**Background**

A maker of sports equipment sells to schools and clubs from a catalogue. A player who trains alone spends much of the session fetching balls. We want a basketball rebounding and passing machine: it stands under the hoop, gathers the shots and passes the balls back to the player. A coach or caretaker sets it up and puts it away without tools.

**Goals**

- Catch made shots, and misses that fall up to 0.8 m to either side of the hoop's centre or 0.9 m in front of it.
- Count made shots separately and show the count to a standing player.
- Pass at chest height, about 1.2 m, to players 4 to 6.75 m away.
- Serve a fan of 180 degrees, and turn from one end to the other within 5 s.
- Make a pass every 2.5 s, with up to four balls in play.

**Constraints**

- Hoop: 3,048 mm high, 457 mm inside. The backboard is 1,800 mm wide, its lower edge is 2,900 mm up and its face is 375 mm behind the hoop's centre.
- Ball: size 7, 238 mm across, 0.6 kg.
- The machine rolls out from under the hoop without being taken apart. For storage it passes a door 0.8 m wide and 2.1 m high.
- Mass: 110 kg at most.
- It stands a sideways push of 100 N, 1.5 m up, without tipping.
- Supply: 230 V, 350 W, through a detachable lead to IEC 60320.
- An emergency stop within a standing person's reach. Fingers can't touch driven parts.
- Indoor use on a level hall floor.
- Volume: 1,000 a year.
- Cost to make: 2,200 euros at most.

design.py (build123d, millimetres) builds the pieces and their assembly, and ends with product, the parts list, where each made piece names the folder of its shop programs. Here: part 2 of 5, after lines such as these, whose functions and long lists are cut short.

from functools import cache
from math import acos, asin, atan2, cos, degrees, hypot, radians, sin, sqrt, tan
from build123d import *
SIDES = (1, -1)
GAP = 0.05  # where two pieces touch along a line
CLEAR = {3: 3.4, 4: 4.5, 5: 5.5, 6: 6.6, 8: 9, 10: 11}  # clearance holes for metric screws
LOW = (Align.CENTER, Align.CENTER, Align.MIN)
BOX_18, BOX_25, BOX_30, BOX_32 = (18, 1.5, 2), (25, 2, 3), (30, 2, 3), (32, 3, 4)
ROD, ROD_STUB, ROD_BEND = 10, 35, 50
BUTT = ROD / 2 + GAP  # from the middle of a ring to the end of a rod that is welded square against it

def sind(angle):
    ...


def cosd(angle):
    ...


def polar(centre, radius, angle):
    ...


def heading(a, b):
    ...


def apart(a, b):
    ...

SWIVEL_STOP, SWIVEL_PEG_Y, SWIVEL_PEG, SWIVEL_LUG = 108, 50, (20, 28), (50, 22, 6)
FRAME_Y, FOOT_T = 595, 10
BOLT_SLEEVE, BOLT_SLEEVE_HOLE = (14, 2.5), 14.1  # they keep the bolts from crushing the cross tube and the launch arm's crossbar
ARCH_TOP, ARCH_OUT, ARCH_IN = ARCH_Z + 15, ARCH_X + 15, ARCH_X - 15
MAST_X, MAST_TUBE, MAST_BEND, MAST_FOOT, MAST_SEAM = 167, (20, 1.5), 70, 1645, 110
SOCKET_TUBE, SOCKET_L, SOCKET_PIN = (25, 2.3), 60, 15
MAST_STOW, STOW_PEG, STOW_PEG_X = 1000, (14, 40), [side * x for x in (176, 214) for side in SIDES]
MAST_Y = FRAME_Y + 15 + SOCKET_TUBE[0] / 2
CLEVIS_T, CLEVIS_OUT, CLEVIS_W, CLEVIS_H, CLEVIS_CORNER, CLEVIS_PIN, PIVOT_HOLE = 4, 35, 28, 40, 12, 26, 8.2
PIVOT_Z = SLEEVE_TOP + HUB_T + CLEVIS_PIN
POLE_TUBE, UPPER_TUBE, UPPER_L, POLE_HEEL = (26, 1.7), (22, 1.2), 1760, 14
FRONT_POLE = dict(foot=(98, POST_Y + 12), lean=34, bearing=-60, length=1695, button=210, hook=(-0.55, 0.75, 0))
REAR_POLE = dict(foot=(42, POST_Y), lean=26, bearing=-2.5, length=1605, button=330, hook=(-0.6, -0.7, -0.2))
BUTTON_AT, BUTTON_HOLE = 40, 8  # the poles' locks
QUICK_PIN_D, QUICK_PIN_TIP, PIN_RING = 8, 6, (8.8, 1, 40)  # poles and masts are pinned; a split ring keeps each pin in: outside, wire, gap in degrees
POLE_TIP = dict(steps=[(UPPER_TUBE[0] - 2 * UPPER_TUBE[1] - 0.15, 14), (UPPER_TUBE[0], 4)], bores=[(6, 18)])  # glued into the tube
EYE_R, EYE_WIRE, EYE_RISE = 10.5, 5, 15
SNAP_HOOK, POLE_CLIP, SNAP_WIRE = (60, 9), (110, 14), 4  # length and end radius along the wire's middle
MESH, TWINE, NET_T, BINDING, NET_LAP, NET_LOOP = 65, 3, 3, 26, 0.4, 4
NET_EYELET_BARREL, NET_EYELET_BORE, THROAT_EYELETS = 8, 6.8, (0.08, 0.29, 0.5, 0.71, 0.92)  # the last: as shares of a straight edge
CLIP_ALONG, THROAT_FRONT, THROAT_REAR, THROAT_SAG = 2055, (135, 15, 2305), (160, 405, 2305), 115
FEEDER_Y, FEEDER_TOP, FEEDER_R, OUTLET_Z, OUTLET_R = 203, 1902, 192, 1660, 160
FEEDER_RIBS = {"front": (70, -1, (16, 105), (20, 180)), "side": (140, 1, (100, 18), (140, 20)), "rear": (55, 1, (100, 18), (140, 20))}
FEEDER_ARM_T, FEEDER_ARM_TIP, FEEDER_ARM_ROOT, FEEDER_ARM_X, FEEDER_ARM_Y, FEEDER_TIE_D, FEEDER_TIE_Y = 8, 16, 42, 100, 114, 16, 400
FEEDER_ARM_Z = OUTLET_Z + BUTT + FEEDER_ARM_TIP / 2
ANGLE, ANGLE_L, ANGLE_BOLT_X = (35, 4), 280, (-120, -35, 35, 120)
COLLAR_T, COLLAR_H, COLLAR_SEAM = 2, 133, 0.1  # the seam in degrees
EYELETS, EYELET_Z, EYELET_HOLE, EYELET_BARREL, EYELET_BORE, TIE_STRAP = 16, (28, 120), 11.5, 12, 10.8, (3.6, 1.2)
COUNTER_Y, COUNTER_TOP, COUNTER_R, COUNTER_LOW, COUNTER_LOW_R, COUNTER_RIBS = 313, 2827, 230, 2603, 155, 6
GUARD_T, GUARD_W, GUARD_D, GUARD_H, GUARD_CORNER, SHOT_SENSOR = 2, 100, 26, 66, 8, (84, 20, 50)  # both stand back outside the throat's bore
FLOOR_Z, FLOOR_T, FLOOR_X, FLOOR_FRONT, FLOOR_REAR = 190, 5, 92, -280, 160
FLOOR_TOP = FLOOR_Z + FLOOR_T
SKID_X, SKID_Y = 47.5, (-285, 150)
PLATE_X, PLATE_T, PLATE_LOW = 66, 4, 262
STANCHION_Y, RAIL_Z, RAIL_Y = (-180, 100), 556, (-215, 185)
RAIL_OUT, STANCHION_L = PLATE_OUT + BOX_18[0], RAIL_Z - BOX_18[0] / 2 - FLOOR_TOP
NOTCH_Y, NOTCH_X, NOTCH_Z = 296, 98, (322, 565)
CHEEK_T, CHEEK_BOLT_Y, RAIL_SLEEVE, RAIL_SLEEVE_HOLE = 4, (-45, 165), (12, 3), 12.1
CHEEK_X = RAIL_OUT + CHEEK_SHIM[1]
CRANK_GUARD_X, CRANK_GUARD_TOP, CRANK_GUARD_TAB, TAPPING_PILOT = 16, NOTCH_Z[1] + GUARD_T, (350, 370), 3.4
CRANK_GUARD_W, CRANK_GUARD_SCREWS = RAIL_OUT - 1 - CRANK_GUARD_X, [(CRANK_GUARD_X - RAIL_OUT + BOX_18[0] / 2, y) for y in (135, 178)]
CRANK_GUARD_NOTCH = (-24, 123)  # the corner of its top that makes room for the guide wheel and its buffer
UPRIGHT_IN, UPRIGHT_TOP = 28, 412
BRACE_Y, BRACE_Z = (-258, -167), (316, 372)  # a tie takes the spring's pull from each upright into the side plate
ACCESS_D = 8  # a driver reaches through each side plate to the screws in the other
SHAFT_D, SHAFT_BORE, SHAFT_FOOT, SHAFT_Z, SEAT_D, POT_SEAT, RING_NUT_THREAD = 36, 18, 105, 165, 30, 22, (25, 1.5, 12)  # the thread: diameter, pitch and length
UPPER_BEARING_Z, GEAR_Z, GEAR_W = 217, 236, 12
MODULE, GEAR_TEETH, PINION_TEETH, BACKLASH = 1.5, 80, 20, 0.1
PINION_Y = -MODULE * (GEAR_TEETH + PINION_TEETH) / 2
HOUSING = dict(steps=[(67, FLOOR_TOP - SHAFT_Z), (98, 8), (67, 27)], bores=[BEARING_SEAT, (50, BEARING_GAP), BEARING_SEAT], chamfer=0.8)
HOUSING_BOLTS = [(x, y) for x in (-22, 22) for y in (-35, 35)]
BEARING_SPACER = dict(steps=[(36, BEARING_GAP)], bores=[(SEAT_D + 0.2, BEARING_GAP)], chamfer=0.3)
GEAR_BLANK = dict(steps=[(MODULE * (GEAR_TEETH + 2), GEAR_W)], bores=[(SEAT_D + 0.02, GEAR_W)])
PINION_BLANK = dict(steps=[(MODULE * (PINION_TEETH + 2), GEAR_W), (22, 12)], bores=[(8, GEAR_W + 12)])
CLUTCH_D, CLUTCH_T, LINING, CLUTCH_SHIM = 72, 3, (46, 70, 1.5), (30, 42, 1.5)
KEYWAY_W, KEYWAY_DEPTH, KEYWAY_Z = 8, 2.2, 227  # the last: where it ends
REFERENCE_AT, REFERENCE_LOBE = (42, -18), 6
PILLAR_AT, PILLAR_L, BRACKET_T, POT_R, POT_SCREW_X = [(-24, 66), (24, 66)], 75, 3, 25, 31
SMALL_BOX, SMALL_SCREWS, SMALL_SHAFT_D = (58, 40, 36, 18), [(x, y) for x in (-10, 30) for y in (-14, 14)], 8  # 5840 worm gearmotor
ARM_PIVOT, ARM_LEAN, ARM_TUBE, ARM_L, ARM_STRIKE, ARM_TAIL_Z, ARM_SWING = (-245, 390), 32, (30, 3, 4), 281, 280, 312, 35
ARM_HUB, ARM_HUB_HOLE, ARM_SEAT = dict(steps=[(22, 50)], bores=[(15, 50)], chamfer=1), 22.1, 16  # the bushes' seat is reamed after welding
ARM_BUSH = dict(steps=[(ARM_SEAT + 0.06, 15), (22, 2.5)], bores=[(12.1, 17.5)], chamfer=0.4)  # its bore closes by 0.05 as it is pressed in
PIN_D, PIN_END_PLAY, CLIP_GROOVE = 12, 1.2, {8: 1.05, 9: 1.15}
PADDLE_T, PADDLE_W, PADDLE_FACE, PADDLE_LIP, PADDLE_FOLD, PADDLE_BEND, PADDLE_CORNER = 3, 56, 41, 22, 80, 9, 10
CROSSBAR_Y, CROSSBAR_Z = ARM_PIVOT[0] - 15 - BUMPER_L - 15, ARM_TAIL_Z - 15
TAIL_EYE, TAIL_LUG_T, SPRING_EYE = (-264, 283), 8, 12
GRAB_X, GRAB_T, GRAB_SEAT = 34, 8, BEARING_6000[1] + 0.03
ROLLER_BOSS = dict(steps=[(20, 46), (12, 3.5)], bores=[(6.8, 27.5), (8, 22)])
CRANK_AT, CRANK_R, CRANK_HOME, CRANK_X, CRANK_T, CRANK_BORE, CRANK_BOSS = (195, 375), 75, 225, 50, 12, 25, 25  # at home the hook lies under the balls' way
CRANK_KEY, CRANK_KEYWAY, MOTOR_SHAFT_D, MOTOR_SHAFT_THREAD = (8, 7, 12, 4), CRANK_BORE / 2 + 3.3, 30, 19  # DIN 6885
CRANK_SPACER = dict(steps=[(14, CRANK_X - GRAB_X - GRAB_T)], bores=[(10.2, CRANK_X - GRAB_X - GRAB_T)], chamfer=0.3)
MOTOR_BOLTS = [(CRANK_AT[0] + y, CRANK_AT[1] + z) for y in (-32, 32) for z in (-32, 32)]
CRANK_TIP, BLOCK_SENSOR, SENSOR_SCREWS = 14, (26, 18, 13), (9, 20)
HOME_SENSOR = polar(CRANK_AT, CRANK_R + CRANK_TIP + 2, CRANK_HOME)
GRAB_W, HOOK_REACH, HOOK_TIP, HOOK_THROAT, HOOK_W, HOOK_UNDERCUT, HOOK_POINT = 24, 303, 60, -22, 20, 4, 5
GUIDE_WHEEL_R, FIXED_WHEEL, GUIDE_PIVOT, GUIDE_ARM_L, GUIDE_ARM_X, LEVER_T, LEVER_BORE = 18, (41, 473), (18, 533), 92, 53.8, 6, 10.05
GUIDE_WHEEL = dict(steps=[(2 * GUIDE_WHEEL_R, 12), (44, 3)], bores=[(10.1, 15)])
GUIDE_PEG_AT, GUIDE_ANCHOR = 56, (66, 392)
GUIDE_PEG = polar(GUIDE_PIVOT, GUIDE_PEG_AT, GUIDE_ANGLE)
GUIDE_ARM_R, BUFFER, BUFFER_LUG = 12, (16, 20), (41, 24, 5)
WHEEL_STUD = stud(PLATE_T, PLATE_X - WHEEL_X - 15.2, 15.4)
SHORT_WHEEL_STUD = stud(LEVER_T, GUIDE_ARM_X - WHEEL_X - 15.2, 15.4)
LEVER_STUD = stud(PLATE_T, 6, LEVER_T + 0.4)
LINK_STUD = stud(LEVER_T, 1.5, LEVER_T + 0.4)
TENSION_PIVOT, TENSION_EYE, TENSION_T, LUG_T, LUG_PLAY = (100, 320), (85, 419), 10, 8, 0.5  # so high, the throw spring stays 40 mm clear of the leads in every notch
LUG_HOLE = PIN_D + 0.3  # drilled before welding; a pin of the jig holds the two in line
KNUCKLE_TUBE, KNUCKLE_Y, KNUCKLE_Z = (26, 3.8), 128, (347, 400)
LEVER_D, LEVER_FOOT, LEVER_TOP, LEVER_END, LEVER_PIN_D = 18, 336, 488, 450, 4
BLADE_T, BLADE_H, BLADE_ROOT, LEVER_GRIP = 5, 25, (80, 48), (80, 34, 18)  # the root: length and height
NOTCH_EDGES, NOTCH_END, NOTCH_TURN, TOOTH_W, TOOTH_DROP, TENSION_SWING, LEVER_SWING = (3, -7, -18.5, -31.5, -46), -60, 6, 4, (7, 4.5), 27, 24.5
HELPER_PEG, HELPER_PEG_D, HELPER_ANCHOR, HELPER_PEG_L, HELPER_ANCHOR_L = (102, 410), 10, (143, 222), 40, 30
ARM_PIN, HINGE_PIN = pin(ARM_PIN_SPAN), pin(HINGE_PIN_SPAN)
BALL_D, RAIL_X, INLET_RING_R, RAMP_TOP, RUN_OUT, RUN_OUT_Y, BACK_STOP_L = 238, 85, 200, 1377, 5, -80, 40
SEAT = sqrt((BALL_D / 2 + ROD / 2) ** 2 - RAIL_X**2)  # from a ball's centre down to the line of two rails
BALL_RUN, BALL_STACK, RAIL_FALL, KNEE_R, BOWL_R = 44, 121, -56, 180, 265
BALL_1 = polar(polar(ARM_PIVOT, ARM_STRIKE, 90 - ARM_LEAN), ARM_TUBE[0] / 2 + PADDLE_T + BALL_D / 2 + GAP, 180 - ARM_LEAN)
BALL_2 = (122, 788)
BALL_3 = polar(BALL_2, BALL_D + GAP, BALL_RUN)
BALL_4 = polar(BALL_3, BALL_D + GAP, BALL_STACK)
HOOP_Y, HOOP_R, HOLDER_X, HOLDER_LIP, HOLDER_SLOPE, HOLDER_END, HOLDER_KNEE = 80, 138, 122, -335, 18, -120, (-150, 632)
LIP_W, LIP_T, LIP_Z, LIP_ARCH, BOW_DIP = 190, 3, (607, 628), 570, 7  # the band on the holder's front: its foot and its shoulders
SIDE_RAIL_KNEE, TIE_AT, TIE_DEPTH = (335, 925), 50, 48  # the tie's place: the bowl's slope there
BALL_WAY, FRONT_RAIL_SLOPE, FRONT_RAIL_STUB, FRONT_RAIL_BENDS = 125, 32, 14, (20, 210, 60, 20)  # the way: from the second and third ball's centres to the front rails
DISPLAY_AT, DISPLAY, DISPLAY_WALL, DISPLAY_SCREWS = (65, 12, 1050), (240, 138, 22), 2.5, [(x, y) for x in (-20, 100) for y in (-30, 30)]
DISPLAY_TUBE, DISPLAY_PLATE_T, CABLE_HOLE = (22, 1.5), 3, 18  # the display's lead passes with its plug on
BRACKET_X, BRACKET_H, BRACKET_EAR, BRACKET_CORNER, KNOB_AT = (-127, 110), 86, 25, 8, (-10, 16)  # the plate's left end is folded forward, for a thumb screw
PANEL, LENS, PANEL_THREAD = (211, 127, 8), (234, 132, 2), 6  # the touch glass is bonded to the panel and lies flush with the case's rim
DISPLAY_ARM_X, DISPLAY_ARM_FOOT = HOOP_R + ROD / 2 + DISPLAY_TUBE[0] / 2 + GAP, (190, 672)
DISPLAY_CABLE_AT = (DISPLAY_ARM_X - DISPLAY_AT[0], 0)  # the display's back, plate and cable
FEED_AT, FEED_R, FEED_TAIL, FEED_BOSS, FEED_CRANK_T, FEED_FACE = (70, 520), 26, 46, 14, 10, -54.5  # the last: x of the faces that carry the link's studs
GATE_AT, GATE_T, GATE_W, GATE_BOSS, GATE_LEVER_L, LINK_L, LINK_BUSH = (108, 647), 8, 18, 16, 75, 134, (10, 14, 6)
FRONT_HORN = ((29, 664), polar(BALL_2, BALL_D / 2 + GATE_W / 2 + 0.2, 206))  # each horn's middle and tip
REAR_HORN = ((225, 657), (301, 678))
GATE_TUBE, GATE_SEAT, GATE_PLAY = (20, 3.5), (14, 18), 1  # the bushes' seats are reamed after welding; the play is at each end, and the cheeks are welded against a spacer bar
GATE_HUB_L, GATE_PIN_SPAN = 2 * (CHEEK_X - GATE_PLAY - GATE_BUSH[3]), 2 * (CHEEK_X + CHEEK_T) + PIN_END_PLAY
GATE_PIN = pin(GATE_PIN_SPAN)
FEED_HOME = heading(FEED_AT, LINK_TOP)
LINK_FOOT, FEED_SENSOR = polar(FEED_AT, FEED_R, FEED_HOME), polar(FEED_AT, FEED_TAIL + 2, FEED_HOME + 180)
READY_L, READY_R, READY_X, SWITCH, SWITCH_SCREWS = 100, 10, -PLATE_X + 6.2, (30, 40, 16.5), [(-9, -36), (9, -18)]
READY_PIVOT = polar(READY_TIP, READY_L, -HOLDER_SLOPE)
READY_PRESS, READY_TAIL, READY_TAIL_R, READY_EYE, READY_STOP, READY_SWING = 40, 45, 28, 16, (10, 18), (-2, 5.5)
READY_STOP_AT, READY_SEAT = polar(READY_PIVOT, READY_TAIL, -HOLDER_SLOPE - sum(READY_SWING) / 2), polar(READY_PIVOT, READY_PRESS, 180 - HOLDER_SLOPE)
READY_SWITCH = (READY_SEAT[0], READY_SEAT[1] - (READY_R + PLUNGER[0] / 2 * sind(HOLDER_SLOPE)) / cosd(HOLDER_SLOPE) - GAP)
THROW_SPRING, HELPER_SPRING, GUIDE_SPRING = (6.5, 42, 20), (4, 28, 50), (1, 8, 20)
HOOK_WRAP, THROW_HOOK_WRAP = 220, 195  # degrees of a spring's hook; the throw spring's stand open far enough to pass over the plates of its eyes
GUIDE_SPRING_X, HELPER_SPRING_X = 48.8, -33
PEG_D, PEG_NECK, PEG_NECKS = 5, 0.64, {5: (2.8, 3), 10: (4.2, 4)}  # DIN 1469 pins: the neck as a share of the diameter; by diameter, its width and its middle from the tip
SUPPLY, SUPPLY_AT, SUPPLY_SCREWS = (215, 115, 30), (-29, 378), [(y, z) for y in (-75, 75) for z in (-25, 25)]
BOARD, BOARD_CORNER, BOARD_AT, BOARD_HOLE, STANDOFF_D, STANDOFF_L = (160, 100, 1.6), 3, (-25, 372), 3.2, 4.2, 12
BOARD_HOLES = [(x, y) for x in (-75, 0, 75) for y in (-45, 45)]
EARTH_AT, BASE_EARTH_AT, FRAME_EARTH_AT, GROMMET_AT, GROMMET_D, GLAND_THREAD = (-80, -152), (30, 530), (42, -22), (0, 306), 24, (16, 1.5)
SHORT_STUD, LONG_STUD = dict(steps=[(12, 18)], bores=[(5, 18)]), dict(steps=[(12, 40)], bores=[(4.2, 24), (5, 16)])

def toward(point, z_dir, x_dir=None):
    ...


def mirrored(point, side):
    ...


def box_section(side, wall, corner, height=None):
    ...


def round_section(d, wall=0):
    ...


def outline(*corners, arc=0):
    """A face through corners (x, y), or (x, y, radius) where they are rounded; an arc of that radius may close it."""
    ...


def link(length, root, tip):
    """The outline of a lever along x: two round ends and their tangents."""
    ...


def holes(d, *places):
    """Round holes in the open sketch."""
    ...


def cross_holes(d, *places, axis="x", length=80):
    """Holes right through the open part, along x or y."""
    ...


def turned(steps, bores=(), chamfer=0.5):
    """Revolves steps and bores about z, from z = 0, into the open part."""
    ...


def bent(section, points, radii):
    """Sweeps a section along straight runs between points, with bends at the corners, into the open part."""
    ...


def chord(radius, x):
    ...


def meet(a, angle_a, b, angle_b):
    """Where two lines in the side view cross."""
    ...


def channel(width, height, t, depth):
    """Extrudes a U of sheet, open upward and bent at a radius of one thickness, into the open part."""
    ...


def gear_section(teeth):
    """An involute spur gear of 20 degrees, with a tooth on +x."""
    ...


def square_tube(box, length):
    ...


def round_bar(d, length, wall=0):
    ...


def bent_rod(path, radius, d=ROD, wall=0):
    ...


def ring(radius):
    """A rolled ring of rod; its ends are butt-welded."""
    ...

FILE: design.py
@cache
def make_upper_pole():
    with BuildPart() as tube:
        extrude(round_section(*UPPER_TUBE), amount=UPPER_L)
        cross_holes(BUTTON_HOLE, (15, 0, BUTTON_AT), length=20)
    return tube.part


@cache
def make_pole_tip():
    with BuildPart() as tip:
        turned(**POLE_TIP)
    return tip.part


def pole_plane(pole, side, along=0):
    """A place on a pole: z up along it, x outward and down, y along its pivot pin."""
    lean, (x, y) = pole["lean"], polar((0, 0), 1, pole["bearing"])
    axis, out = Vector(x * sind(lean), y * sind(lean), cosd(lean)), Vector(x * cosd(lean), y * cosd(lean), -sind(lean))
    return Plane(mirrored((*pole["foot"], PIVOT_Z), side), x_dir=mirrored(out, side), z_dir=mirrored(axis, side)).offset(along)


def pole_travel(pole):
    """How far the upper tube slides in, until it stands on the pivot pin."""
    return pole["length"] - pole["button"] - BUTTON_AT - QUICK_PIN_D / 2


def upper_plane(pole, side, along=0):
    return pole_plane(pole, side, pole["length"] - pole["button"] - BUTTON_AT + along)


def eye_plane(pole, side):
    """The eye bolt stands on the tip with its ring turned toward the net."""
    tip, pull = upper_plane(pole, side, UPPER_L + POLE_TIP["steps"][1][1]), mirrored(pole["hook"], side)
    return Plane(tip.origin, x_dir=pull - tip.z_dir * pull.dot(tip.z_dir), z_dir=tip.z_dir)


def hook_plane(pole, side):
    """A snap hook starts inside the eye and runs along x to the net's corner."""
    eye, pull = eye_plane(pole, side), mirrored(pole["hook"], side).normalized()
    return Plane(eye.origin + eye.z_dir * EYE_RISE + pull * (EYE_R - EYE_WIRE / 2 - SNAP_WIRE / 2 - GAP), x_dir=pull, z_dir=pull.cross(eye.y_dir))


def clip_plane(side):
    seat = pole_plane(REAR_POLE, side, CLIP_ALONG)
    pull = -seat.x_dir * cosd(14) - seat.y_dir * side * sind(14)
    return Plane(seat.origin - pull * (UPPER_TUBE[0] / 2 + SNAP_WIRE / 2 + GAP), x_dir=pull, z_dir=seat.z_dir)


# Net and collar


def net_loops(side):
    """The cord loops at the net's corners, round the far ends of the snap hooks and the pole clip."""
    hooks = [(hook_plane(pole, side), SNAP_HOOK) for pole in (FRONT_POLE, REAR_POLE)] + [(clip_plane(side), POLE_CLIP)]
    return [plane.location * Pos(length, 0) for plane, (length, _) in hooks]


LOOP_R = (SNAP_WIRE + NET_LOOP) / 2 + GAP
NET_FRONT, NET_REAR, NET_CLIP = [(loop * Pos(LOOP_R + 4, 0)).position for loop in net_loops(1)]
# Each panel's corners, with the hollow and the width of binding of the edge that starts there
NET_PANELS = {
    "front": [(mirrored(NET_FRONT, -1), 35, BINDING), (NET_FRONT, 0, 12), (THROAT_FRONT, 0, 22), (mirrored(THROAT_FRONT, -1), 0, 12)],
    "rear": [(mirrored(NET_CLIP, -1), 22, BINDING), (NET_CLIP, 0, 16), (THROAT_REAR, 0, 22), (mirrored(THROAT_REAR, -1), 0, 16)],
    "wing": [(NET_FRONT, 85, BINDING), (NET_REAR, 12, BINDING), (NET_CLIP, 0, TWINE / 2)],
    "side": [(NET_FRONT, 0, TWINE / 2), (NET_CLIP, 0, TWINE / 2), (THROAT_FRONT, 0, 12)],
    "gore": [(THROAT_FRONT, 0, TWINE / 2), (NET_CLIP, 0, 16), (THROAT_REAR, 0, TWINE / 2)],
    "skirt": [(THROAT_FRONT, 0, TWINE / 2), (THROAT_REAR, -22, 20), ((Vector(THROAT_FRONT) + THROAT_REAR) / 2 - Vector(0, 0, THROAT_SAG), -22, 20)],
}


def panel_plane(name, side=1):
    a, b, c = [mirrored(corner, side) for corner, *_ in NET_PANELS[name][:3]]
    return Plane(a, x_dir=b - a, z_dir=(c - a).cross(b - a))


def panel_edges(name, inset=False):
    """A panel's edges in its own plane, with the lap of its seams, or those of the mesh inside its binding."""
    corners = [tuple(panel_plane(name).to_local_coords(Vector(corner)))[:2] for corner, *_ in NET_PANELS[name]]
    ways = [heading(a, b) for a, b in zip(corners, corners[1:] + corners[:1])]
    lines = [(polar(corner, width if inset else -NET_LAP, way - 90), way) for corner, way, (*_, width) in zip(corners, ways, NET_PANELS[name])]
    corners = [meet(*lines[k - 1], *lines[k]) for k in range(len(lines))]
    ends = zip(corners, corners[1:] + corners[:1], NET_PANELS[name])
    return [Edge.make_three_point_arc(a, polar(polar(a, apart(a, b) / 2, heading(a, b)), sag, heading(a, b) - 90), b) if sag else Edge.make_line(a, b)
        for a, b, (_, sag, _) in ends]


# Sixteen eyelets round the net's throat, from its right rear corner over the rear edge: panel, side, edge and the share of that edge
SKIRT_EYELETS = [(1, 0.5), (1, 1), (2, 0.5)]
NET_EYELETS = [*[("rear", 1, 2, at) for at in THROAT_EYELETS], *[("skirt", -1, *place) for place in SKIRT_EYELETS],
    *[("front", 1, 2, at) for at in THROAT_EYELETS[::-1]], *[("skirt", 1, *place) for place in SKIRT_EYELETS[::-1]]]


def in_binding(name, edge, at):
    return (panel_edges(name)[edge] @ at + panel_edges(name, inset=True)[edge] @ at) / 2


def net_eyelet_places():
    return [panel_plane(name, side).location * Pos(in_binding(name, edge, at)) for name, side, edge, at in NET_EYELETS]


def netting(name, rows, columns, droop):
    """A panel of square mesh in a binding; its twines run along the directions rows and columns, and the rows droop."""
    plane, room = panel_plane(name), Face(Wire(panel_edges(name, inset=True)))
    u, v = [Vector(Vector(way).dot(plane.x_dir), Vector(way).dot(plane.y_dir)).normalized() for way in (rows, columns)]
    middle, count, half = room.bounding_box().center(), round(room.bounding_box().diagonal / MESH / 2) + 4, (1 - TWINE / MESH) / 2
    knot = lambda i, j: middle + (u * i + v * (j + droop * (i / count) ** 2)) * MESH
    meshes = [Face(Wire.make_polygon([knot(i + a * half, j + b * half) for a, b in ((-1, -1), (1, -1), (1, 1), (-1, 1))]))
              for i in range(-count, count) for j in range(-count, count) if room.distance_to(knot(i, j)) < MESH]
    openings = [mesh.outer_wire() for mesh in room.intersect(Compound(meshes)).faces() if mesh.area > 80]
    openings += [Pos(in_binding(name, *place)) * Wire.make_circle(NET_EYELET_BARREL / 2) for owner, side, *place in NET_EYELETS if (owner, side) == (name, 1)]
    with BuildPart() as panel:
        extrude(Plane.XY.offset(-NET_T / 2) * Face(Wire(panel_edges(name)), openings), amount=NET_T, dir=(0, 0, 1))
    return panel.part


def make_net():
    along, up = NET_REAR - NET_FRONT, NET_REAR - NET_CLIP
    panels = [panel_plane(name).location * netting(name, (1, 0, 0), (0, 0, 1), droop) for name, droop in (("front", 2), ("rear", 1.5))]
    for name, *mesh in (("wing", along, up, 2.5), ("side", along, up, 2.5), ("gore", along, up, 0), ("skirt", (0, 1, 0), (0, 0, 1), 0)):
        panel = netting(name, *mesh)
        panels += [panel_plane(name, side).location * panel for side in SIDES]
    with BuildPart() as net:
        add(panels)
        with Locations(*[loop for side in SIDES for loop in net_loops(side)]):
            Torus(LOOP_R, NET_LOOP / 2, rotation=(90, 0, 0))
            with Locations((LOOP_R + 10, 0)):
                Box(21, 9, 9)  # the loop's sewn tab
    return net.part


def eyelet_places():
    """Round the collar's own axis, the lower row first; its seam lies on +x."""
    return [Rot(0, 0, 360 * (k + 0.5) / EYELETS) * toward((FEEDER_R, 0, z), (1, 0, 0), (0, 0, -1)) for z in EYELET_Z for k in range(EYELETS)]


def make_collar():
    with BuildPart() as collar:
        with BuildSketch(Plane.XZ.rotated((0, 0, COLLAR_SEAM / 2))):
            with Locations((FEEDER_R, COLLAR_H / 2)):
                Rectangle(COLLAR_T, COLLAR_H)
        revolve(axis=Axis.Z, revolution_arc=360 - COLLAR_SEAM)
        with Locations(*eyelet_places()):
            Cylinder(EYELET_HOLE / 2, 10, mode=Mode.SUBTRACT)
    return collar.part


# Upper feeder

ANGLE_FACE = FRAME_Y - 15 - ANGLE[1]


def feeder_rib_path(name):
    """Seen from the side, from the top ring to the outlet ring."""
    x, half, (top, foot), _ = FEEDER_RIBS[name]
    upper, lower, height = FEEDER_Y + half * chord(FEEDER_R, x), half * chord(OUTLET_R, x), FEEDER_TOP - OUTLET_Z - BUTT
    return [(0, upper, height), (0, upper, height - top), (0, lower, BUTT + foot), (0, lower, BUTT)]


STAY_FOOT, STAY_TOP = Vector(0, FEEDER_TIE_Y, FEEDER_ARM_Z), Vector(0, FEEDER_Y + FEEDER_R, FEEDER_TOP)
STAY_L, FEEDER_TIE_L = (STAY_TOP - STAY_FOOT).length - 2 * BUTT - (FEEDER_TIE_D - ROD) / 2, 2 * FEEDER_ARM_X - FEEDER_ARM_T


def make_feeder_ring():
    return ring(FEEDER_R)


def make_outlet_ring():
    return ring(OUTLET_R)


@cache
def make_front_rib():
    return bent_rod(feeder_rib_path("front"), FEEDER_RIBS["front"][-1])


@cache
def make_side_rib():
    return bent_rod(feeder_rib_path("side"), FEEDER_RIBS["side"][-1])


@cache
def make_rear_rib():
    return bent_rod(feeder_rib_path("rear"), FEEDER_RIBS["rear"][-1])


@cache
def make_feeder_arm():
    """Its origin lies on the angle's outer corner."""
    front, middle, tip = FEEDER_ARM_Y - ANGLE_FACE, FEEDER_ARM_Z - ARCH_TOP - ANGLE[1], FEEDER_ARM_TIP / 2
    low, lap = 3 - ANGLE[0], ANGLE[0] - 5
    with BuildPart() as arm:
        extrude(outline((front, middle + tip, 5), (front, middle - tip, 3), (front + 30, middle - tip), (0, low), (0, 0), (lap, 0), (lap, 4, 2), (0, low + FEEDER_ARM_ROOT, 40)),
            amount=FEEDER_ARM_T / 2, both=True)
    return arm.part


def make_feeder_tie():
    return round_bar(FEEDER_TIE_D, FEEDER_TIE_L)


def make_feeder_stay():
    return round_bar(ROD, STAY_L)


def make_feeder_angle():
    leg, wall = ANGLE
    with BuildPart() as angle:
        extrude(outline((0, 0), (leg, 0), (leg, wall), (wall, wall), (wall, leg), (0, leg)), amount=ANGLE_L / 2, both=True)
        cross_holes(CLEAR[6], *[(FRAME_Y - ANGLE_FACE, 0, x) for x in ANGLE_BOLT_X], axis="y")
    return angle.part


# Counter basket

MAST_TOP = COUNTER_TOP - BUTT - MAST_TUBE[0] / 2
# Each mast's arm swings outward and runs along under the ring's side, where a seam on each flank holds it
MAST_SPAN = apart((MAST_X, MAST_Y), (0, COUNTER_Y))
MAST_HEADING = heading((MAST_X, MAST_Y), (0, COUNTER_Y)) + degrees(asin((COUNTER_R + 0.5) / MAST_SPAN))
MAST_ARM = chord(MAST_SPAN, COUNTER_R) + MAST_SEAM / 2
BASKET_RIB = Vector(COUNTER_R - COUNTER_LOW_R, 0, COUNTER_TOP - COUNTER_LOW)
BASKET_RIB_L = BASKET_RIB.length - 2 * BUTT
GUARD_AT = (0, COUNTER_Y + COUNTER_LOW_R - ROD / 2 + 1 + GUARD_D / 2, COUNTER_LOW - ROD / 2)
GUARD_SCREWS = [(side * 25, -3) for side in SIDES]


def make_counter_ring():
    return ring(COUNTER_R)


def make_counter_throat():
    return ring(COUNTER_LOW_R)


@cache
def make_counter_rib():
    return round_bar(ROD, BASKET_RIB_L)


def mast_path(side):
    height = MAST_TOP - MAST_FOOT
    return [mirrored(point, side) for point in ((0, 0, 0), (0, 0, height), (*polar((0, 0), MAST_ARM, MAST_HEADING), height))]


@cache
def make_mast():
    with BuildPart() as mast:
        bent(round_section(*MAST_TUBE), mast_path(1), MAST_BEND)
        cross_holes(PIVOT_HOLE, (0, 0, SOCKET_PIN), (0, 0, SOCKET_PIN + MAST_STOW))
    return mast.part


def make_left_mast():
    with BuildPart() as mast:
        add(mirror(make_mast(), Plane.YZ, mode=Mode.PRIVATE))
    return mast.part


def make_sensor_guard():
    with BuildPart() as guard:
        channel(GUARD_W, GUARD_H, GUARD_T, GUARD_D)
        fillet(guard.edges().filter_by(Axis.X).group_by(Axis.Z)[-1], GUARD_CORNER)
        with Locations(*GUARD_SCREWS):
            Hole(CLEAR[4] / 2)
    return guard.part


# Launcher frame


def from_point(point, places, turn=0):
    """Places given from a point and turned about it."""
    return [polar(point, hypot(*place), heading((0, 0), place) + turn) for place in places]


SENSOR_PLACES = [(x, 0) for x in SENSOR_SCREWS]
CRANK_SENSOR_SCREWS, FEED_SENSOR_SCREWS = from_point(HOME_SENSOR, SENSOR_PLACES, CRANK_HOME), from_point(FEED_SENSOR, SENSOR_PLACES, FEED_HOME + 180)
CHEEK_BOLTS = [(y, RAIL_Z) for y in CHEEK_BOLT_Y]
PLATE_REAR = [(115, PLATE_LOW, 10), (135, 200, 8), (168, 200, 8), (NOTCH_Y, 340), (NOTCH_Y, NOTCH_Z[1])]
PLATE_FRONT = STANCHION_Y[0] - BOX_18[0] / 2


def make_floor():
    with BuildPart() as floor:
        with BuildSketch():
            add(outline(*[(side * x, y, 10) for side in SIDES for x, y in ((68, FLOOR_FRONT), (FLOOR_X, FLOOR_FRONT + 50), (FLOOR_X, FLOOR_REAR - 35), (68, FLOOR_REAR))[::side]]))
            holes(HOUSING["steps"][0][0] + 0.3, (0, 0))
            holes(CLEAR[6], *HOUSING_BOLTS)
            holes(5, *PILLAR_AT, EARTH_AT)
            holes(4, *from_point((0, PINION_Y), SMALL_SCREWS))
        extrude(amount=FLOOR_T)
    return floor.part


@cache
def make_skid():
    return square_tube(BOX_25, SKID_Y[1] - SKID_Y[0])


@cache
def make_swivel_lug():
    """Its origin lies on the skid, at the edge that meets the peg."""
    length, height, t = SWIVEL_LUG
    with BuildPart() as lug:
        extrude(outline((0, 0), (-length, 0), (-length, -6, 3), (-15, -height, 6), (0, -height, 2)), amount=t / 2, both=True)
    return lug.part


@cache
def make_upright():
    with BuildPart() as upright:
        extrude(box_section(*BOX_30), amount=UPRIGHT_TOP - FLOOR_TOP)
        cross_holes(PIN_D + 0.1, (0, 0, ARM_PIVOT[1] - FLOOR_TOP))
    return upright.part


@cache
def make_upright_tie():
    with BuildPart() as tie:
        with BuildSketch():
            RectangleRounded(BRACE_Y[1] - BRACE_Y[0], BRACE_Z[1] - BRACE_Z[0], 10)
        extrude(amount=PLATE_X - UPRIGHT_IN - BOX_30[0])
    return tie.part


@cache
def make_stanchion():
    return square_tube(BOX_18, STANCHION_L)


@cache
def make_top_rail():
    with BuildPart() as rail:
        extrude(box_section(*BOX_18), amount=RAIL_Y[1] - RAIL_Y[0])
        cross_holes(RAIL_SLEEVE_HOLE, *[(0, 0, y - RAIL_Y[0]) for y in CHEEK_BOLT_Y])
        cross_holes(TAPPING_PILOT, *[(0, -BOX_18[0] / 2, y - RAIL_Y[0]) for _, y in CRANK_GUARD_SCREWS], axis="y", length=10)
    return rail.part


@cache
def make_rail_sleeve():
    """Tapped M6 for a cheek bolt."""
    return round_bar(RAIL_SLEEVE[0], BOX_18[0], RAIL_SLEEVE[1])


def crank_guard_wall():
    """The wall's corners, along y and down from the top, from the front of the fold round to its rear."""
    rear, (low, high) = NOTCH_Y - 1, CRANK_GUARD_TAB
    corners = [(80, 450, 10), (145, 410, 10), (145, PLATE_LOW, 10), (225, PLATE_LOW, 10), (rear, PLATE_REAR[-2][1]), (rear, low), (NOTCH_Y + PLATE_T, low, 1),
        (NOTCH_Y + PLATE_T, high, 1), (rear, high)]
    return [(y, CRANK_GUARD_TOP - z, *radius) for y, z, *radius in corners]


def make_crank_guard():
    """It keeps fingers off the crank, from above and from the distance lever's opening. Its top lies on z = 0."""
    wall, t = crank_guard_wall(), GUARD_T
    depth = max(corner[1] for corner in wall)
    section = outline((-CRANK_GUARD_W, 0), (0, 0, 2 * t), (0, depth), (-t, depth), (-t, t, t), (-CRANK_GUARD_W, t))
    with BuildPart() as guard:
        extrude(Plane.XZ * section, amount=NOTCH_Y + PLATE_T, dir=(0, 1, 0))
        extrude(Plane.YZ * outline((wall[0][0], 0), *wall, (wall[-1][0], 0)), amount=CRANK_GUARD_W, both=True, mode=Mode.INTERSECT)
        with Locations(CRANK_GUARD_NOTCH):
            Box(CRANK_GUARD_W, CRANK_GUARD_NOTCH[1], 3 * t, align=(Align.MAX, Align.MAX, Align.CENTER), mode=Mode.SUBTRACT)
        with Locations(*CRANK_GUARD_SCREWS):
            Hole(CLEAR[4] / 2)
    return guard.part


def window(y0, y1, z0, z1):
    """A rounded opening in the open sketch."""
    with Locations(((y0 + y1) / 2, (z0 + z1) / 2)):
        RectangleRounded(y1 - y0, z1 - z0, 15, mode=Mode.SUBTRACT)


def access_slot(first, second):
    """A driver's way to two screws, in the open sketch."""
    with Locations((Vector(first) + second) / 2):
        SlotCenterToCenter(apart(first, second), ACCESS_D, rotation=heading(first, second), mode=Mode.SUBTRACT)


def make_crank_plate():
    """The right side plate carries the launch motor, the guide wheels and the control board."""
    with BuildPart() as plate:
        with BuildSketch():
            add(outline((PLATE_FRONT, PLATE_LOW, 6), *PLATE_REAR, (PLATE_FRONT, NOTCH_Z[1], 6)))
            window(-155, -15, 440, 530)
            window(-80, 30, 335, 410)
            window(125, 265, 450, 530)
            holes(MOTOR_SHAFT_D + 6, CRANK_AT)
            holes(GROMMET_D, GROMMET_AT)
            holes(CLEAR[6], *MOTOR_BOLTS)
            holes(8.2, FIXED_WHEEL, GUIDE_PIVOT)
            holes(PEG_D, GUIDE_ANCHOR)
            holes(STANDOFF_D, *from_point(BOARD_AT, BOARD_HOLES))
            holes(3, *CRANK_SENSOR_SCREWS)
            holes(ACCESS_D, *from_point(SUPPLY_AT, SUPPLY_SCREWS))
            access_slot(*FEED_SENSOR_SCREWS)
        extrude(amount=PLATE_T)
    return plate.part


def make_feed_plate():
    """The left side plate carries the feed motor, the ready lever and the power supply."""
    with BuildPart() as plate:
        with BuildSketch():
            add(outline((PLATE_FRONT, PLATE_LOW, 6), *PLATE_REAR, (-125, NOTCH_Z[1], 10), (-145, 575, 10), (-226, 575, 6), (-226, 510, 10), (PLATE_FRONT, 485, 15)))
            window(-155, -20, 450, 525)
            window(-75, 25, 340, 420)
            window(118, 265, 330, 515)
            holes(14, FEED_AT)
            holes(GLAND_THREAD[0], GROMMET_AT)
            holes(8.2, READY_PIVOT)
            holes(READY_STOP[0] + 0.2, READY_STOP_AT)
            holes(CLEAR[4], *from_point(SUPPLY_AT, SUPPLY_SCREWS))
            holes(4, *from_point(FEED_AT, SMALL_SCREWS, 180))
            holes(3, *FEED_SENSOR_SCREWS, *from_point(READY_SWITCH, SWITCH_SCREWS))
            access_slot(*CRANK_SENSOR_SCREWS)
        extrude(amount=PLATE_T)
    return plate.part


def blade_height(turn, z=LEVER_TOP, y=NOTCH_Y):
    """Where an edge of the lever's blade crosses a face of the notch plate, with the tensioner turned so far."""
    return TENSION_PIVOT[1] + (z - TENSION_PIVOT[1] - (y - TENSION_PIVOT[0]) * sind(turn)) / cosd(turn)


def make_notch_plate():
    """The spring pulls the blade up into a notch; it gets out only when a hand presses it below the tooth."""
    low, stair = blade_height(TENSION_SWING, LEVER_TOP - BLADE_H, NOTCH_Y + PLATE_T) - GAP, []
    for k, (right, left) in enumerate(zip(NOTCH_EDGES, [*[edge + TOOTH_W for edge in NOTCH_EDGES[1:]], NOTCH_END])):
        roof = blade_height(k * NOTCH_TURN) + GAP
        stair += [(right + TOOTH_W, roof - TOOTH_DROP[0]), (right, roof - TOOTH_DROP[1])] * (k > 0) + [(right, roof), (left, roof)]
    with BuildPart() as plate:
        with BuildSketch():
            with Locations((0, sum(NOTCH_Z) / 2)):
                RectangleRounded(2 * NOTCH_X, NOTCH_Z[1] - NOTCH_Z[0], 10)
            add(outline((NOTCH_EDGES[0], low), *stair, (NOTCH_END, low)), mode=Mode.SUBTRACT)
            with Locations((CRANK_GUARD_X + GUARD_T / 2, sum(CRANK_GUARD_TAB) / 2)):
                SlotCenterToCenter(CRANK_GUARD_TAB[1] - CRANK_GUARD_TAB[0], GUARD_T + 2, rotation=90, mode=Mode.SUBTRACT)
            with Locations((-28, 528)), GridLocations(0, 12, 1, 4):
                SlotOverall(56, 5, mode=Mode.SUBTRACT)  # vents
        extrude(amount=PLATE_T)
    return plate.part


@cache
def make_tension_lug():
    drop = FLOOR_TOP - TENSION_PIVOT[1]
    with BuildPart() as lug:
        with BuildSketch():
            add(outline((-32, drop), (56, drop), (56, drop + 38, 15), (10.5, 14, 10), (-12, 14, 10)))
            holes(LUG_HOLE, (0, 0))
            holes(HELPER_PEG_D, Vector(HELPER_ANCHOR) - TENSION_PIVOT)
        extrude(amount=LUG_T)
    return lug.part


@cache
def make_short_stud():
    with BuildPart() as post:
        turned(**SHORT_STUD)
    return post.part


@cache
def make_long_stud():
    with BuildPart() as post:
        turned(**LONG_STUD)
    return post.part


# Swivel drive


def make_bearing_housing():
    with BuildPart() as housing:
        turned(**HOUSING)
        with Locations(*HOUSING_BOLTS):
            Hole(CLEAR[6] / 2)
    return housing.part

def make_bearing_spacer():
    with BuildPart() as spacer:
        turned(**BEARING_SPACER)
    return spacer.part


def make_fixed_gear():
    with BuildPart() as gear:
        extrude(gear_section(GEAR_TEETH), amount=GEAR_W)
        Hole(GEAR_BLANK["bores"][0][0] / 2)
    return gear.part


@cache
def make_clutch_plate():
    """The reference sensor feels the upper one's lobe."""
    with BuildPart() as plate:
        with BuildSketch():
            Circle(CLUTCH_D / 2)
            add(link(hypot(*REFERENCE_AT), 2 * REFERENCE_LOBE, REFERENCE_LOBE), rotation=heading((0, 0), REFERENCE_AT))
            holes(SEAT_D + 0.3, (0, 0))
            with Locations((SEAT_D / 2 - KEYWAY_DEPTH + 0.2, 0)):
                Rectangle(5, KEYWAY_W - 0.2, align=(Align.MIN, Align.CENTER))
        extrude(amount=CLUTCH_T)
    return plate.part


@cache
def make_clutch_lining():
    return plain_ring(*LINING)


PINION_SCREW_Z = GEAR_W + 6


def make_pinion():
    (hub_d, hub_l), (bore, _) = PINION_BLANK["steps"][1], PINION_BLANK["bores"][0]
    with BuildPart() as pinion:
        extrude(gear_section(PINION_TEETH), amount=GEAR_W)
        Cylinder(hub_d / 2, GEAR_W + hub_l, align=LOW)
        Hole(bore / 2)
        cross_holes(5, (10, 0, PINION_SCREW_Z), length=20)
    return pinion.part


def make_pot_bracket():
    (x, y), _ = PILLAR_AT[::-1]
    with BuildPart() as bracket:
        with BuildSketch():
            add(outline((x + 9, y + 8, 8), (-x - 9, y + 8, 8), (-40, -30, 10), (57, -30, 10), (57, 0, 10)))
            holes(POT_SEAT + 6, (0, 0))
            holes(CLEAR[5], *PILLAR_AT)
            holes(8, REFERENCE_AT)
            holes(3, *[(side * POT_SCREW_X, 0) for side in SIDES])
        extrude(amount=BRACKET_T)
    return bracket.part


# Launch arm

ARM_TAIL = (ARM_TAIL_Z - ARM_PIVOT[1]) / cosd(ARM_LEAN)
CROSSBAR_L = 2 * (UPRIGHT_IN + BOX_30[0])


def make_launch_arm():
    with BuildPart() as arm:
        extrude(Plane.XY.offset(ARM_L) * box_section(*ARM_TUBE), amount=ARM_TAIL - 20 - ARM_L)
        split(bisect_by=Plane.XY.offset(ARM_TAIL).rotated((0, -ARM_LEAN, 0)), keep=Keep.TOP)
        cross_holes(ARM_HUB_HOLE, (0, 0, 0), axis="y")
    return arm.part


def make_arm_hub():
    with BuildPart() as hub:
        turned(**ARM_HUB)
        Hole(ARM_SEAT / 2)
    return hub.part


@cache
def make_arm_bush():
    with BuildPart() as bush:
        turned(**ARM_BUSH)
    return bush.part


def make_arm_pin():
    with BuildPart() as shaft:
        turned(**ARM_PIN)
    return shaft.part


def make_arm_crossbar():
    with BuildPart() as bar:
        extrude(box_section(*BOX_30), amount=CROSSBAR_L / 2, both=True)
        cross_holes(BOLT_SLEEVE_HOLE, *[(0, 0, side * (UPRIGHT_IN + 15)) for side in SIDES])
    return bar.part


def make_tail_lug():
    """It cups the rear of the crossbar, up to the arm's tail; the origin is the eye for the spring's hook."""
    y, z = CROSSBAR_Y + 15 - TAIL_EYE[0], CROSSBAR_Z - 15 - TAIL_EYE[1]
    with BuildPart() as lug:
        with BuildSketch():
            add(outline((y - 26, z), (y - 26, z - 8, 4), (-6, -14, 15), (14, -12, 10), (14, 12, 10), (y + 18, z + BOX_30[0]), (y, z + BOX_30[0]), (y, z)))
            holes(SPRING_EYE, (0, 0))
        extrude(amount=TAIL_LUG_T / 2, both=True)
    return lug.part


def make_roller_boss():
    with BuildPart() as boss:
        turned(**ROLLER_BOSS)
    return boss.part


def make_strike_paddle():
    """Its face lies on z = 0; its lip is folded back over the arm's end, so that the ball meets no edge."""
    t, fold = PADDLE_T, PADDLE_FOLD
    outer, inner = [((PADDLE_BEND + t - z) * tan(radians(fold / 2)), z, PADDLE_BEND + t - z) for z in (0, t)]
    lip = [polar(corner, corner[0] + PADDLE_LIP, fold) for corner in (outer, inner)]
    with BuildPart() as paddle:
        extrude(Plane.XZ * outline((-PADDLE_FACE, 0), outer, *lip, inner, (-PADDLE_FACE, t)), amount=PADDLE_W / 2, both=True)
        fillet(paddle.edges().group_by(SortBy.LENGTH)[0], PADDLE_CORNER)
    return paddle.part


# Crank and hook


def make_crank():
    with BuildPart() as crank:
        with BuildSketch():
            add(link(CRANK_R, CRANK_BOSS, CRANK_TIP))
            holes(CRANK_BORE, (0, 0))
            Rectangle(CRANK_KEYWAY, CRANK_KEY[0], align=(Align.MIN, Align.CENTER), mode=Mode.SUBTRACT)
            holes(10, (CRANK_R, 0))
        extrude(amount=CRANK_T)
    return crank.part


def make_crank_spacer():
    with BuildPart() as spacer:
        turned(**CRANK_SPACER)
    return spacer.part


def make_grab_arm():
    """The hook's face is an arc that leans 4 degrees over the roller, so the spring's pull draws the hook shut. It ends in a point, which the roller clears at once."""
    half, tip, centre = GRAB_W / 2, (chord(HOOK_REACH, HOOK_TIP), HOOK_TIP), (0, -HOOK_REACH * tan(radians(HOOK_UNDERCUT)))
    face, back = apart(centre, tip), HOOK_THROAT - HOOK_W
    throat = chord(face, HOOK_THROAT - centre[1])
    with BuildPart() as arm:
        with BuildSketch():
            add(outline((throat, HOOK_THROAT, 12), (throat - 34, HOOK_THROAT, 8), (throat - 44, half, 4), (0, half), (0, -half), (throat - 72, -half, 40), (throat - 40, back, 25),
                (throat + HOOK_W, back, 25), (throat + HOOK_W, 14, 40), (tip[0] + HOOK_POINT, HOOK_TIP, 2), (*tip, 2), arc=face))
            Circle(21)
            holes(GRAB_SEAT, (0, 0))
        extrude(amount=GRAB_T)
    return arm.part


@cache
def make_guide_wheel():
    with BuildPart() as wheel:
        turned(**GUIDE_WHEEL)
    return wheel.part


def make_wheel_stud():
    with BuildPart() as axle:
        turned(**WHEEL_STUD)
    return axle.part


def make_short_wheel_stud():
    with BuildPart() as axle:
        turned(**SHORT_WHEEL_STUD)
    return axle.part


@cache
def make_lever_stud():
    with BuildPart() as axle:
        turned(**LEVER_STUD)
    return axle.part


def make_guide_arm():
    with BuildPart() as arm:
        with BuildSketch():
            add(link(GUIDE_ARM_L, GUIDE_ARM_R, GUIDE_ARM_R))
            holes(LEVER_BORE, (0, 0))
            holes(PEG_D, (GUIDE_PEG_AT, 0))
            holes(8.2, (GUIDE_ARM_L, 0))
        extrude(amount=LEVER_T)
    return arm.part


def make_buffer_lug():
    """It lies on the crank plate's edge and the rail; its origin lies over the buffer."""
    length, width, t = BUFFER_LUG
    with BuildPart() as lug:
        with BuildSketch():
            with Locations(((length - width) / 2, 0)):
                RectangleRounded(length, width, 5)
            holes(5, (0, 0))
        extrude(amount=t)
    return lug.part


# Tensioner and springs


def make_tensioner():
    (y, z), back = (TENSION_EYE[0] - TENSION_PIVOT[0], TENSION_EYE[1] - TENSION_PIVOT[1]), KNUCKLE_Y - KNUCKLE_TUBE[0] / 2 - TENSION_PIVOT[0]
    with BuildPart() as lever:
        with BuildSketch():
            add(outline((-14, -14, 12), (back, -14, 12), (back, z + 14, 8), (y - 14, z + 14, 12), (y - 14, z - 9, 8), (-8, z - 18, 4)))
            holes(PIN_D + 0.05, (0, 0))
            holes(SPRING_EYE, (y, z))
            holes(HELPER_PEG_D, Vector(HELPER_PEG) - TENSION_PIVOT)
        extrude(amount=TENSION_T / 2, both=True)
    return lever.part


def make_hinge_pin():
    with BuildPart() as shaft:
        turned(**HINGE_PIN)
    return shaft.part


def make_knuckle():
    return round_bar(KNUCKLE_TUBE[0], KNUCKLE_Z[1] - KNUCKLE_Z[0], KNUCKLE_TUBE[1])


LEVER_PINS = (KNUCKLE_Z[0] - 2.1, KNUCKLE_Z[1] + 2.1)


def make_lever_post():
    with BuildPart() as post:
        extrude(round_section(LEVER_D), amount=LEVER_TOP - LEVER_FOOT)
        cross_holes(LEVER_PIN_D, *[(0, 0, z - LEVER_FOOT) for z in LEVER_PINS])
    return post.part


def make_distance_lever():
    """A flat blade; its origin lies on the post's axis, at its top."""
    root, end, (taper, height) = LEVER_D / 2, LEVER_END - KNUCKLE_Y, BLADE_ROOT
    with BuildPart() as lever:
        extrude(outline((root, 0), (root, -height), (root + taper, -BLADE_H, 60), (end, -BLADE_H, 3), (end, 0, 3)), amount=BLADE_T / 2, both=True)
    return lever.part


def spring_ends(x, a, b, *beyond):
    """The middles of the wire in a tension spring's two hooks, each so far beyond its anchor."""
    return Vector(x, *polar(a, beyond[0], heading(b, a))), Vector(x, *polar(b, beyond[1], heading(a, b)))


def on_pegs(spring, x, a, b, d=PEG_D):
    return spring_ends(x, a, b, *[(PEG_NECK * d + spring[0]) / 2 + GAP] * 2)


THROW_ENDS = spring_ends(0, TAIL_EYE, TENSION_EYE, *[(THROW_SPRING[0] - SPRING_EYE) / 2 + 0.85] * 2)
HELPER_ENDS = on_pegs(HELPER_SPRING, HELPER_SPRING_X, HELPER_PEG, HELPER_ANCHOR, HELPER_PEG_D)
GUIDE_ENDS = on_pegs(GUIDE_SPRING, GUIDE_SPRING_X, GUIDE_PEG, GUIDE_ANCHOR)


def coil(spring, ends, wrap=HOOK_WRAP):
    """The coils as a tube, with a hook of their own radius at each end; the length ends in the middle of the hooks' wire."""
    (wire, outside, _), length = spring, (ends[1] - ends[0]).length
    radius = (outside - wire) / 2
    with BuildPart() as coils:
        extrude(Plane.XY.offset(2 * radius) * round_section(outside, wire), amount=length - 4 * radius)
        for z, way in ((radius, 1), (length - radius, -1)):
            with BuildLine(Plane.XZ) as hook:
                Line((radius, z + way * (radius + wire)), (radius, z))
                ThreePointArc((radius, z), (0, z - way * radius), polar((0, z), radius, -way * wrap))
            sweep(Plane(hook.line.edges().filter_by(GeomType.LINE)[0] @ 0) * round_section(0.98 * wire), hook.line)
        Box(2 * outside, 2 * outside, length, align=LOW, mode=Mode.INTERSECT)
    return coils.part


def make_throw_spring():
    return coil(THROW_SPRING, THROW_ENDS, THROW_HOOK_WRAP)


def make_helper_spring():
    return coil(HELPER_SPRING, HELPER_ENDS)


def make_guide_spring():
    return coil(GUIDE_SPRING, GUIDE_ENDS)


# Feed crank, gate and ready lever


def make_feed_crank():
    """The home sensor feels its tail."""
    with BuildPart() as crank:
        with BuildSketch():
            add(link(FEED_R, FEED_BOSS, 12))
            add(link(FEED_TAIL - 6, FEED_BOSS - 2, 6), rotation=180)
            holes(SMALL_SHAFT_D, (0, 0))
            holes(8.2, (FEED_R, 0))
        extrude(amount=FEED_CRANK_T)
        cross_holes(5, (0, FEED_BOSS, FEED_CRANK_T / 2), axis="y", length=2 * FEED_BOSS)
    return crank.part


@cache
def make_link_stud():
    with BuildPart() as axle:
        turned(**LINK_STUD)
    return axle.part


def make_gate_link():
    with BuildPart() as rod:
        with BuildSketch():
            add(link(LINK_L, 13, 13))
            holes(LINK_BUSH[1], (0, 0), (LINK_L, 0))
        extrude(amount=LEVER_T)
    return rod.part


def make_gate_pin():
    with BuildPart() as shaft:
        turned(**GATE_PIN)
    return shaft.part


def make_gate_hub():
    seat, depth = GATE_SEAT
    with BuildPart() as hub:
        extrude(round_section(*GATE_TUBE), amount=GATE_HUB_L)
        with Locations((0, 0, 0), (0, 0, GATE_HUB_L)):
            Cylinder(seat / 2, 2 * depth, mode=Mode.SUBTRACT)
    return hub.part


def make_gate():
    """The front horn meets the waiting ball just under its middle; as it sinks, the rear horn rises before the next."""
    with BuildPart() as gate:
        with BuildSketch():
            for horn in (FRONT_HORN, REAR_HORN):
                SlotArc(Edge.make_three_point_arc((0, 0), *[Vector(place) - GATE_AT for place in horn]), GATE_W)
            Circle(GATE_BOSS)
            holes(GATE_TUBE[0] + 0.2, (0, 0))
        extrude(amount=GATE_T / 2, both=True)
    return gate.part


def make_gate_lever():
    with BuildPart() as lever:
        with BuildSketch():
            add(link(GATE_LEVER_L, GATE_BOSS, 11))
            holes(GATE_TUBE[0] + 0.2, (0, 0))
            holes(8.2, (GATE_LEVER_L, 0))
        extrude(amount=LEVER_T)
    return lever.part


def make_ready_lever():
    with BuildPart() as lever:
        with BuildSketch():
            SlotCenterPoint((READY_L / 2, 0), (0, 0), 2 * READY_R)
            add(link(READY_TAIL, READY_R, READY_TAIL_R), rotation=180)
            holes(LEVER_BORE, (0, 0))
            holes(READY_EYE, (-READY_TAIL, 0))
        extrude(amount=LEVER_T)
    return lever.part


def make_ready_stop():
    return round_bar(*READY_STOP)


# Ramp

RAIL_RISE = 2 * BALL_RUN - RUN_OUT  # the rear rails' slope under the third ball
RUN_OUT_SEAT, UNDER_BALL_3 = polar(BALL_2, SEAT, RUN_OUT - 90), polar(BALL_3, SEAT, RAIL_RISE - 90)
BOWL_CORNER = meet(UNDER_BALL_3, RAIL_RISE, RUN_OUT_SEAT, RUN_OUT)
HOOP_FOOT = meet(RUN_OUT_SEAT, RUN_OUT, (HOOP_Y, 0), 90)[1]
HOOP_Z, HOOP_GAP = HOOP_FOOT + chord(HOOP_R, RAIL_X), degrees(asin(RAIL_X / HOOP_R) + BUTT / HOOP_R)  # the gap: from straight down to each end
HOLDER_SEAT = polar(BALL_1, SEAT, -90 - HOLDER_SLOPE)
HOLDER_RAIL = [meet(HOLDER_SEAT, -HOLDER_SLOPE, (y, 0), 90) for y in (HOLDER_END, HOLDER_LIP - 12)]
BOW_FRONT = polar(meet(HOLDER_SEAT, -HOLDER_SLOPE, (HOLDER_LIP, 0), 90), ROD + GAP, -90 - HOLDER_SLOPE)
TIE_PLACE = polar(polar(BOWL_CORNER, BOWL_R / cosd(BALL_RUN - RUN_OUT), BALL_RUN + 90), BOWL_R, TIE_AT - 90)
TIE_PATH = [(side * RAIL_X, 0, z) for side in SIDES for z in (BUTT, TIE_DEPTH)[::side]]
DISPLAY_BACK = DISPLAY_AT[1] + DISPLAY_PLATE_T
DISPLAY_ARM_PATH = [(DISPLAY_ARM_X, DISPLAY_BACK, DISPLAY_AT[2]), (DISPLAY_ARM_X, 105, DISPLAY_AT[2]), (DISPLAY_ARM_X, 262, 865), (DISPLAY_ARM_X, *DISPLAY_ARM_FOOT),
    (CHEEK_X + CHEEK_T, *DISPLAY_ARM_FOOT)]


def from_inlet(x, y, stub=ROD_STUB):
    """A rail's upright start under the inlet ring."""
    return [(x, y, RAMP_TOP - BUTT), (x, y, RAMP_TOP - BUTT - stub)]


def to_hoop(x, z, way=1, stub=ROD_STUB):
    """A rail's level end behind the hoop, or in front of it."""
    return [(x, HOOP_Y + way * (BUTT + stub), z), (x, HOOP_Y + way * BUTT, z)]


def rear_rail_path():
    """From the inlet ring round the third ball and under the second; at the holder it turns down, as the back stop."""
    start, brink = from_inlet(0, chord(INLET_RING_R, RAIL_X)), meet(RUN_OUT_SEAT, RUN_OUT, (RUN_OUT_Y, 0), 90)
    corners = [meet(start[1][1:], RAIL_FALL, UNDER_BALL_3, RAIL_RISE), BOWL_CORNER, brink, polar(brink, BACK_STOP_L, -90)]
    return [*start, *[(0, *corner) for corner in corners]]


def front_rail_path():
    """From the inlet ring under the fourth ball, over the third and second, then forward to the top of the hoop."""
    start, under_4 = from_inlet(0, -chord(INLET_RING_R, RAIL_X), FRONT_RAIL_STUB), polar(BALL_4, SEAT, RAIL_FALL - 90)
    corners = [meet(start[1][1:], -FRONT_RAIL_SLOPE, under_4, RAIL_FALL), meet(under_4, RAIL_FALL, polar(BALL_3, BALL_WAY, BALL_RUN + 90), BALL_RUN)]
    return [*start, *[(0, *corner) for corner in corners], *to_hoop(0, HOOP_Z + chord(HOOP_R, RAIL_X), stub=FRONT_RAIL_STUB)]


def side_rail_path(side):
    return [mirrored(point, side) for point in (*from_inlet(INLET_RING_R, 0), (HOOP_R, *BALL_4), (HOOP_R, *SIDE_RAIL_KNEE), *to_hoop(HOOP_R, HOOP_Z))]


def holder_bow_path():
    """Its front dips between the rails, under the leaving ball."""
    y, z = BOW_FRONT
    half = [(HOLDER_X, y, z + BOW_DIP * (HOLDER_X / RAIL_X - 1)), (HOLDER_X, *HOLDER_KNEE), *to_hoop(HOLDER_X, HOOP_Z - chord(HOOP_R, HOLDER_X), -1)]
    return [*map(Vector, half[::-1]), Vector(0, y, z - BOW_DIP), *[mirrored(point, -1) for point in half]]


REAR_RAIL_BENDS, HOLDER_BEND, TIE_BEND, DISPLAY_ARM_BEND = (90, KNEE_R, BOWL_R, 20), 35, 20, 45


def make_inlet_ring():
    return ring(INLET_RING_R)


@cache
def make_rear_rail():
    return bent_rod(rear_rail_path(), REAR_RAIL_BENDS)


@cache
def make_front_rail():
    return bent_rod(front_rail_path(), FRONT_RAIL_BENDS)


def make_right_rail():
    return bent_rod(side_rail_path(1), ROD_BEND)


def make_left_rail():
    return bent_rod(side_rail_path(-1), ROD_BEND)


def make_ramp_hoop():
    with BuildPart() as hoop:
        revolve(Plane.XZ * Pos(HOOP_R, 0) * round_section(ROD), Axis.Z, 360 - 2 * HOOP_GAP)
    return hoop.part


def make_ramp_tie():
    return bent_rod(TIE_PATH, TIE_BEND)


@cache
def make_holder_rail():
    return round_bar(ROD, apart(*HOLDER_RAIL))


def make_holder_bow():
    return bent_rod(holder_bow_path(), HOLDER_BEND)


def make_holder_lip():
    x, (foot, shoulder) = LIP_W / 2, LIP_Z
    with BuildPart() as lip:
        extrude(outline((x, shoulder, 6), (x - 6, foot, 8), (6 - x, foot, 8), (-x, shoulder, 6), arc=LIP_ARCH), amount=LIP_T)
    return lip.part


@cache
def make_ramp_cheek():
    low = RAIL_Z - 11
    with BuildPart() as cheek:
        with BuildSketch():
            add(outline((-192, 600, 5), (-176, 574, 10), (-70, low, 10), (195, low, 10), (215, 670, 40), (266, 745, 4), (190, 706, 200), (-82, 684, 15), (-95, 600, 20)))
            with Locations((HOOP_Y, HOOP_FOOT + 10)):
                RectangleRounded(ROD + 0.3, 27, 2, mode=Mode.SUBTRACT)
            holes(CLEAR[6], *CHEEK_BOLTS)
            holes(CABLE_HOLE, DISPLAY_ARM_FOOT)
            holes(PIN_D + 0.1, GATE_AT)
            window(-10, 75, 585, 630)
        extrude(amount=CHEEK_T)
    return cheek.part


def make_display_arm():
    return bent_rod(DISPLAY_ARM_PATH, DISPLAY_ARM_BEND, *DISPLAY_TUBE)


# Display

CASE_DRAFT = 1.5
PANEL_Z = DISPLAY[2] - LENS[2] - PANEL[2]


def make_display_plate():
    (left, right), t = BRACKET_X, DISPLAY_PLATE_T
    section = outline((left, BRACKET_EAR), (left, 0, 2 * t), (right, 0), (right, t), (left + t, t, t), (left + t, BRACKET_EAR))
    with BuildPart() as plate:
        extrude(Plane.XZ * section, amount=BRACKET_H / 2, both=True)
        fillet(plate.edges().group_by(SortBy.LENGTH)[0], BRACKET_CORNER)
        with Locations(*DISPLAY_SCREWS):
            Hole(CLEAR[3] / 2)
        with Locations(DISPLAY_CABLE_AT):
            Hole(CABLE_HOLE / 2)
        cross_holes(4, (left, *KNOB_AT), length=4 * t)
    return plate.part


def case_body(depth=0):
    """The display case as a solid, depth under its skin."""
    width, height, deep = DISPLAY
    with BuildPart() as body:
        with BuildSketch(Plane.XY.offset(deep)):
            RectangleRounded(width - 2 * depth, height - 2 * depth, 10 - depth)
        extrude(amount=depth - deep, taper=CASE_DRAFT)
        fillet(body.edges().group_by(Axis.Z)[0], 4 - depth)
    return body.part


def make_display_case():
    with BuildPart() as case:
        add(case_body())
        add(case_body(DISPLAY_WALL), mode=Mode.SUBTRACT)
        with Locations(*[(*place, DISPLAY_WALL) for place in DISPLAY_SCREWS]):
            Cone(3.9, 3.6, PANEL_Z - DISPLAY_WALL, align=LOW)
        with Locations(*DISPLAY_SCREWS):
            Cone(CLEAR[3] / 2, CLEAR[3] / 2 + 0.13, PANEL_Z, align=LOW, mode=Mode.SUBTRACT)
        with Locations(DISPLAY_CABLE_AT):
            Hole(CABLE_HOLE / 2)
    return case.part


def make_control_board():
    with BuildPart() as board:
        with BuildSketch():
            RectangleRounded(*BOARD[:2], BOARD_CORNER)
            holes(BOARD_HOLE, *BOARD_HOLES)
        extrude(amount=BOARD[2])
    return board.part
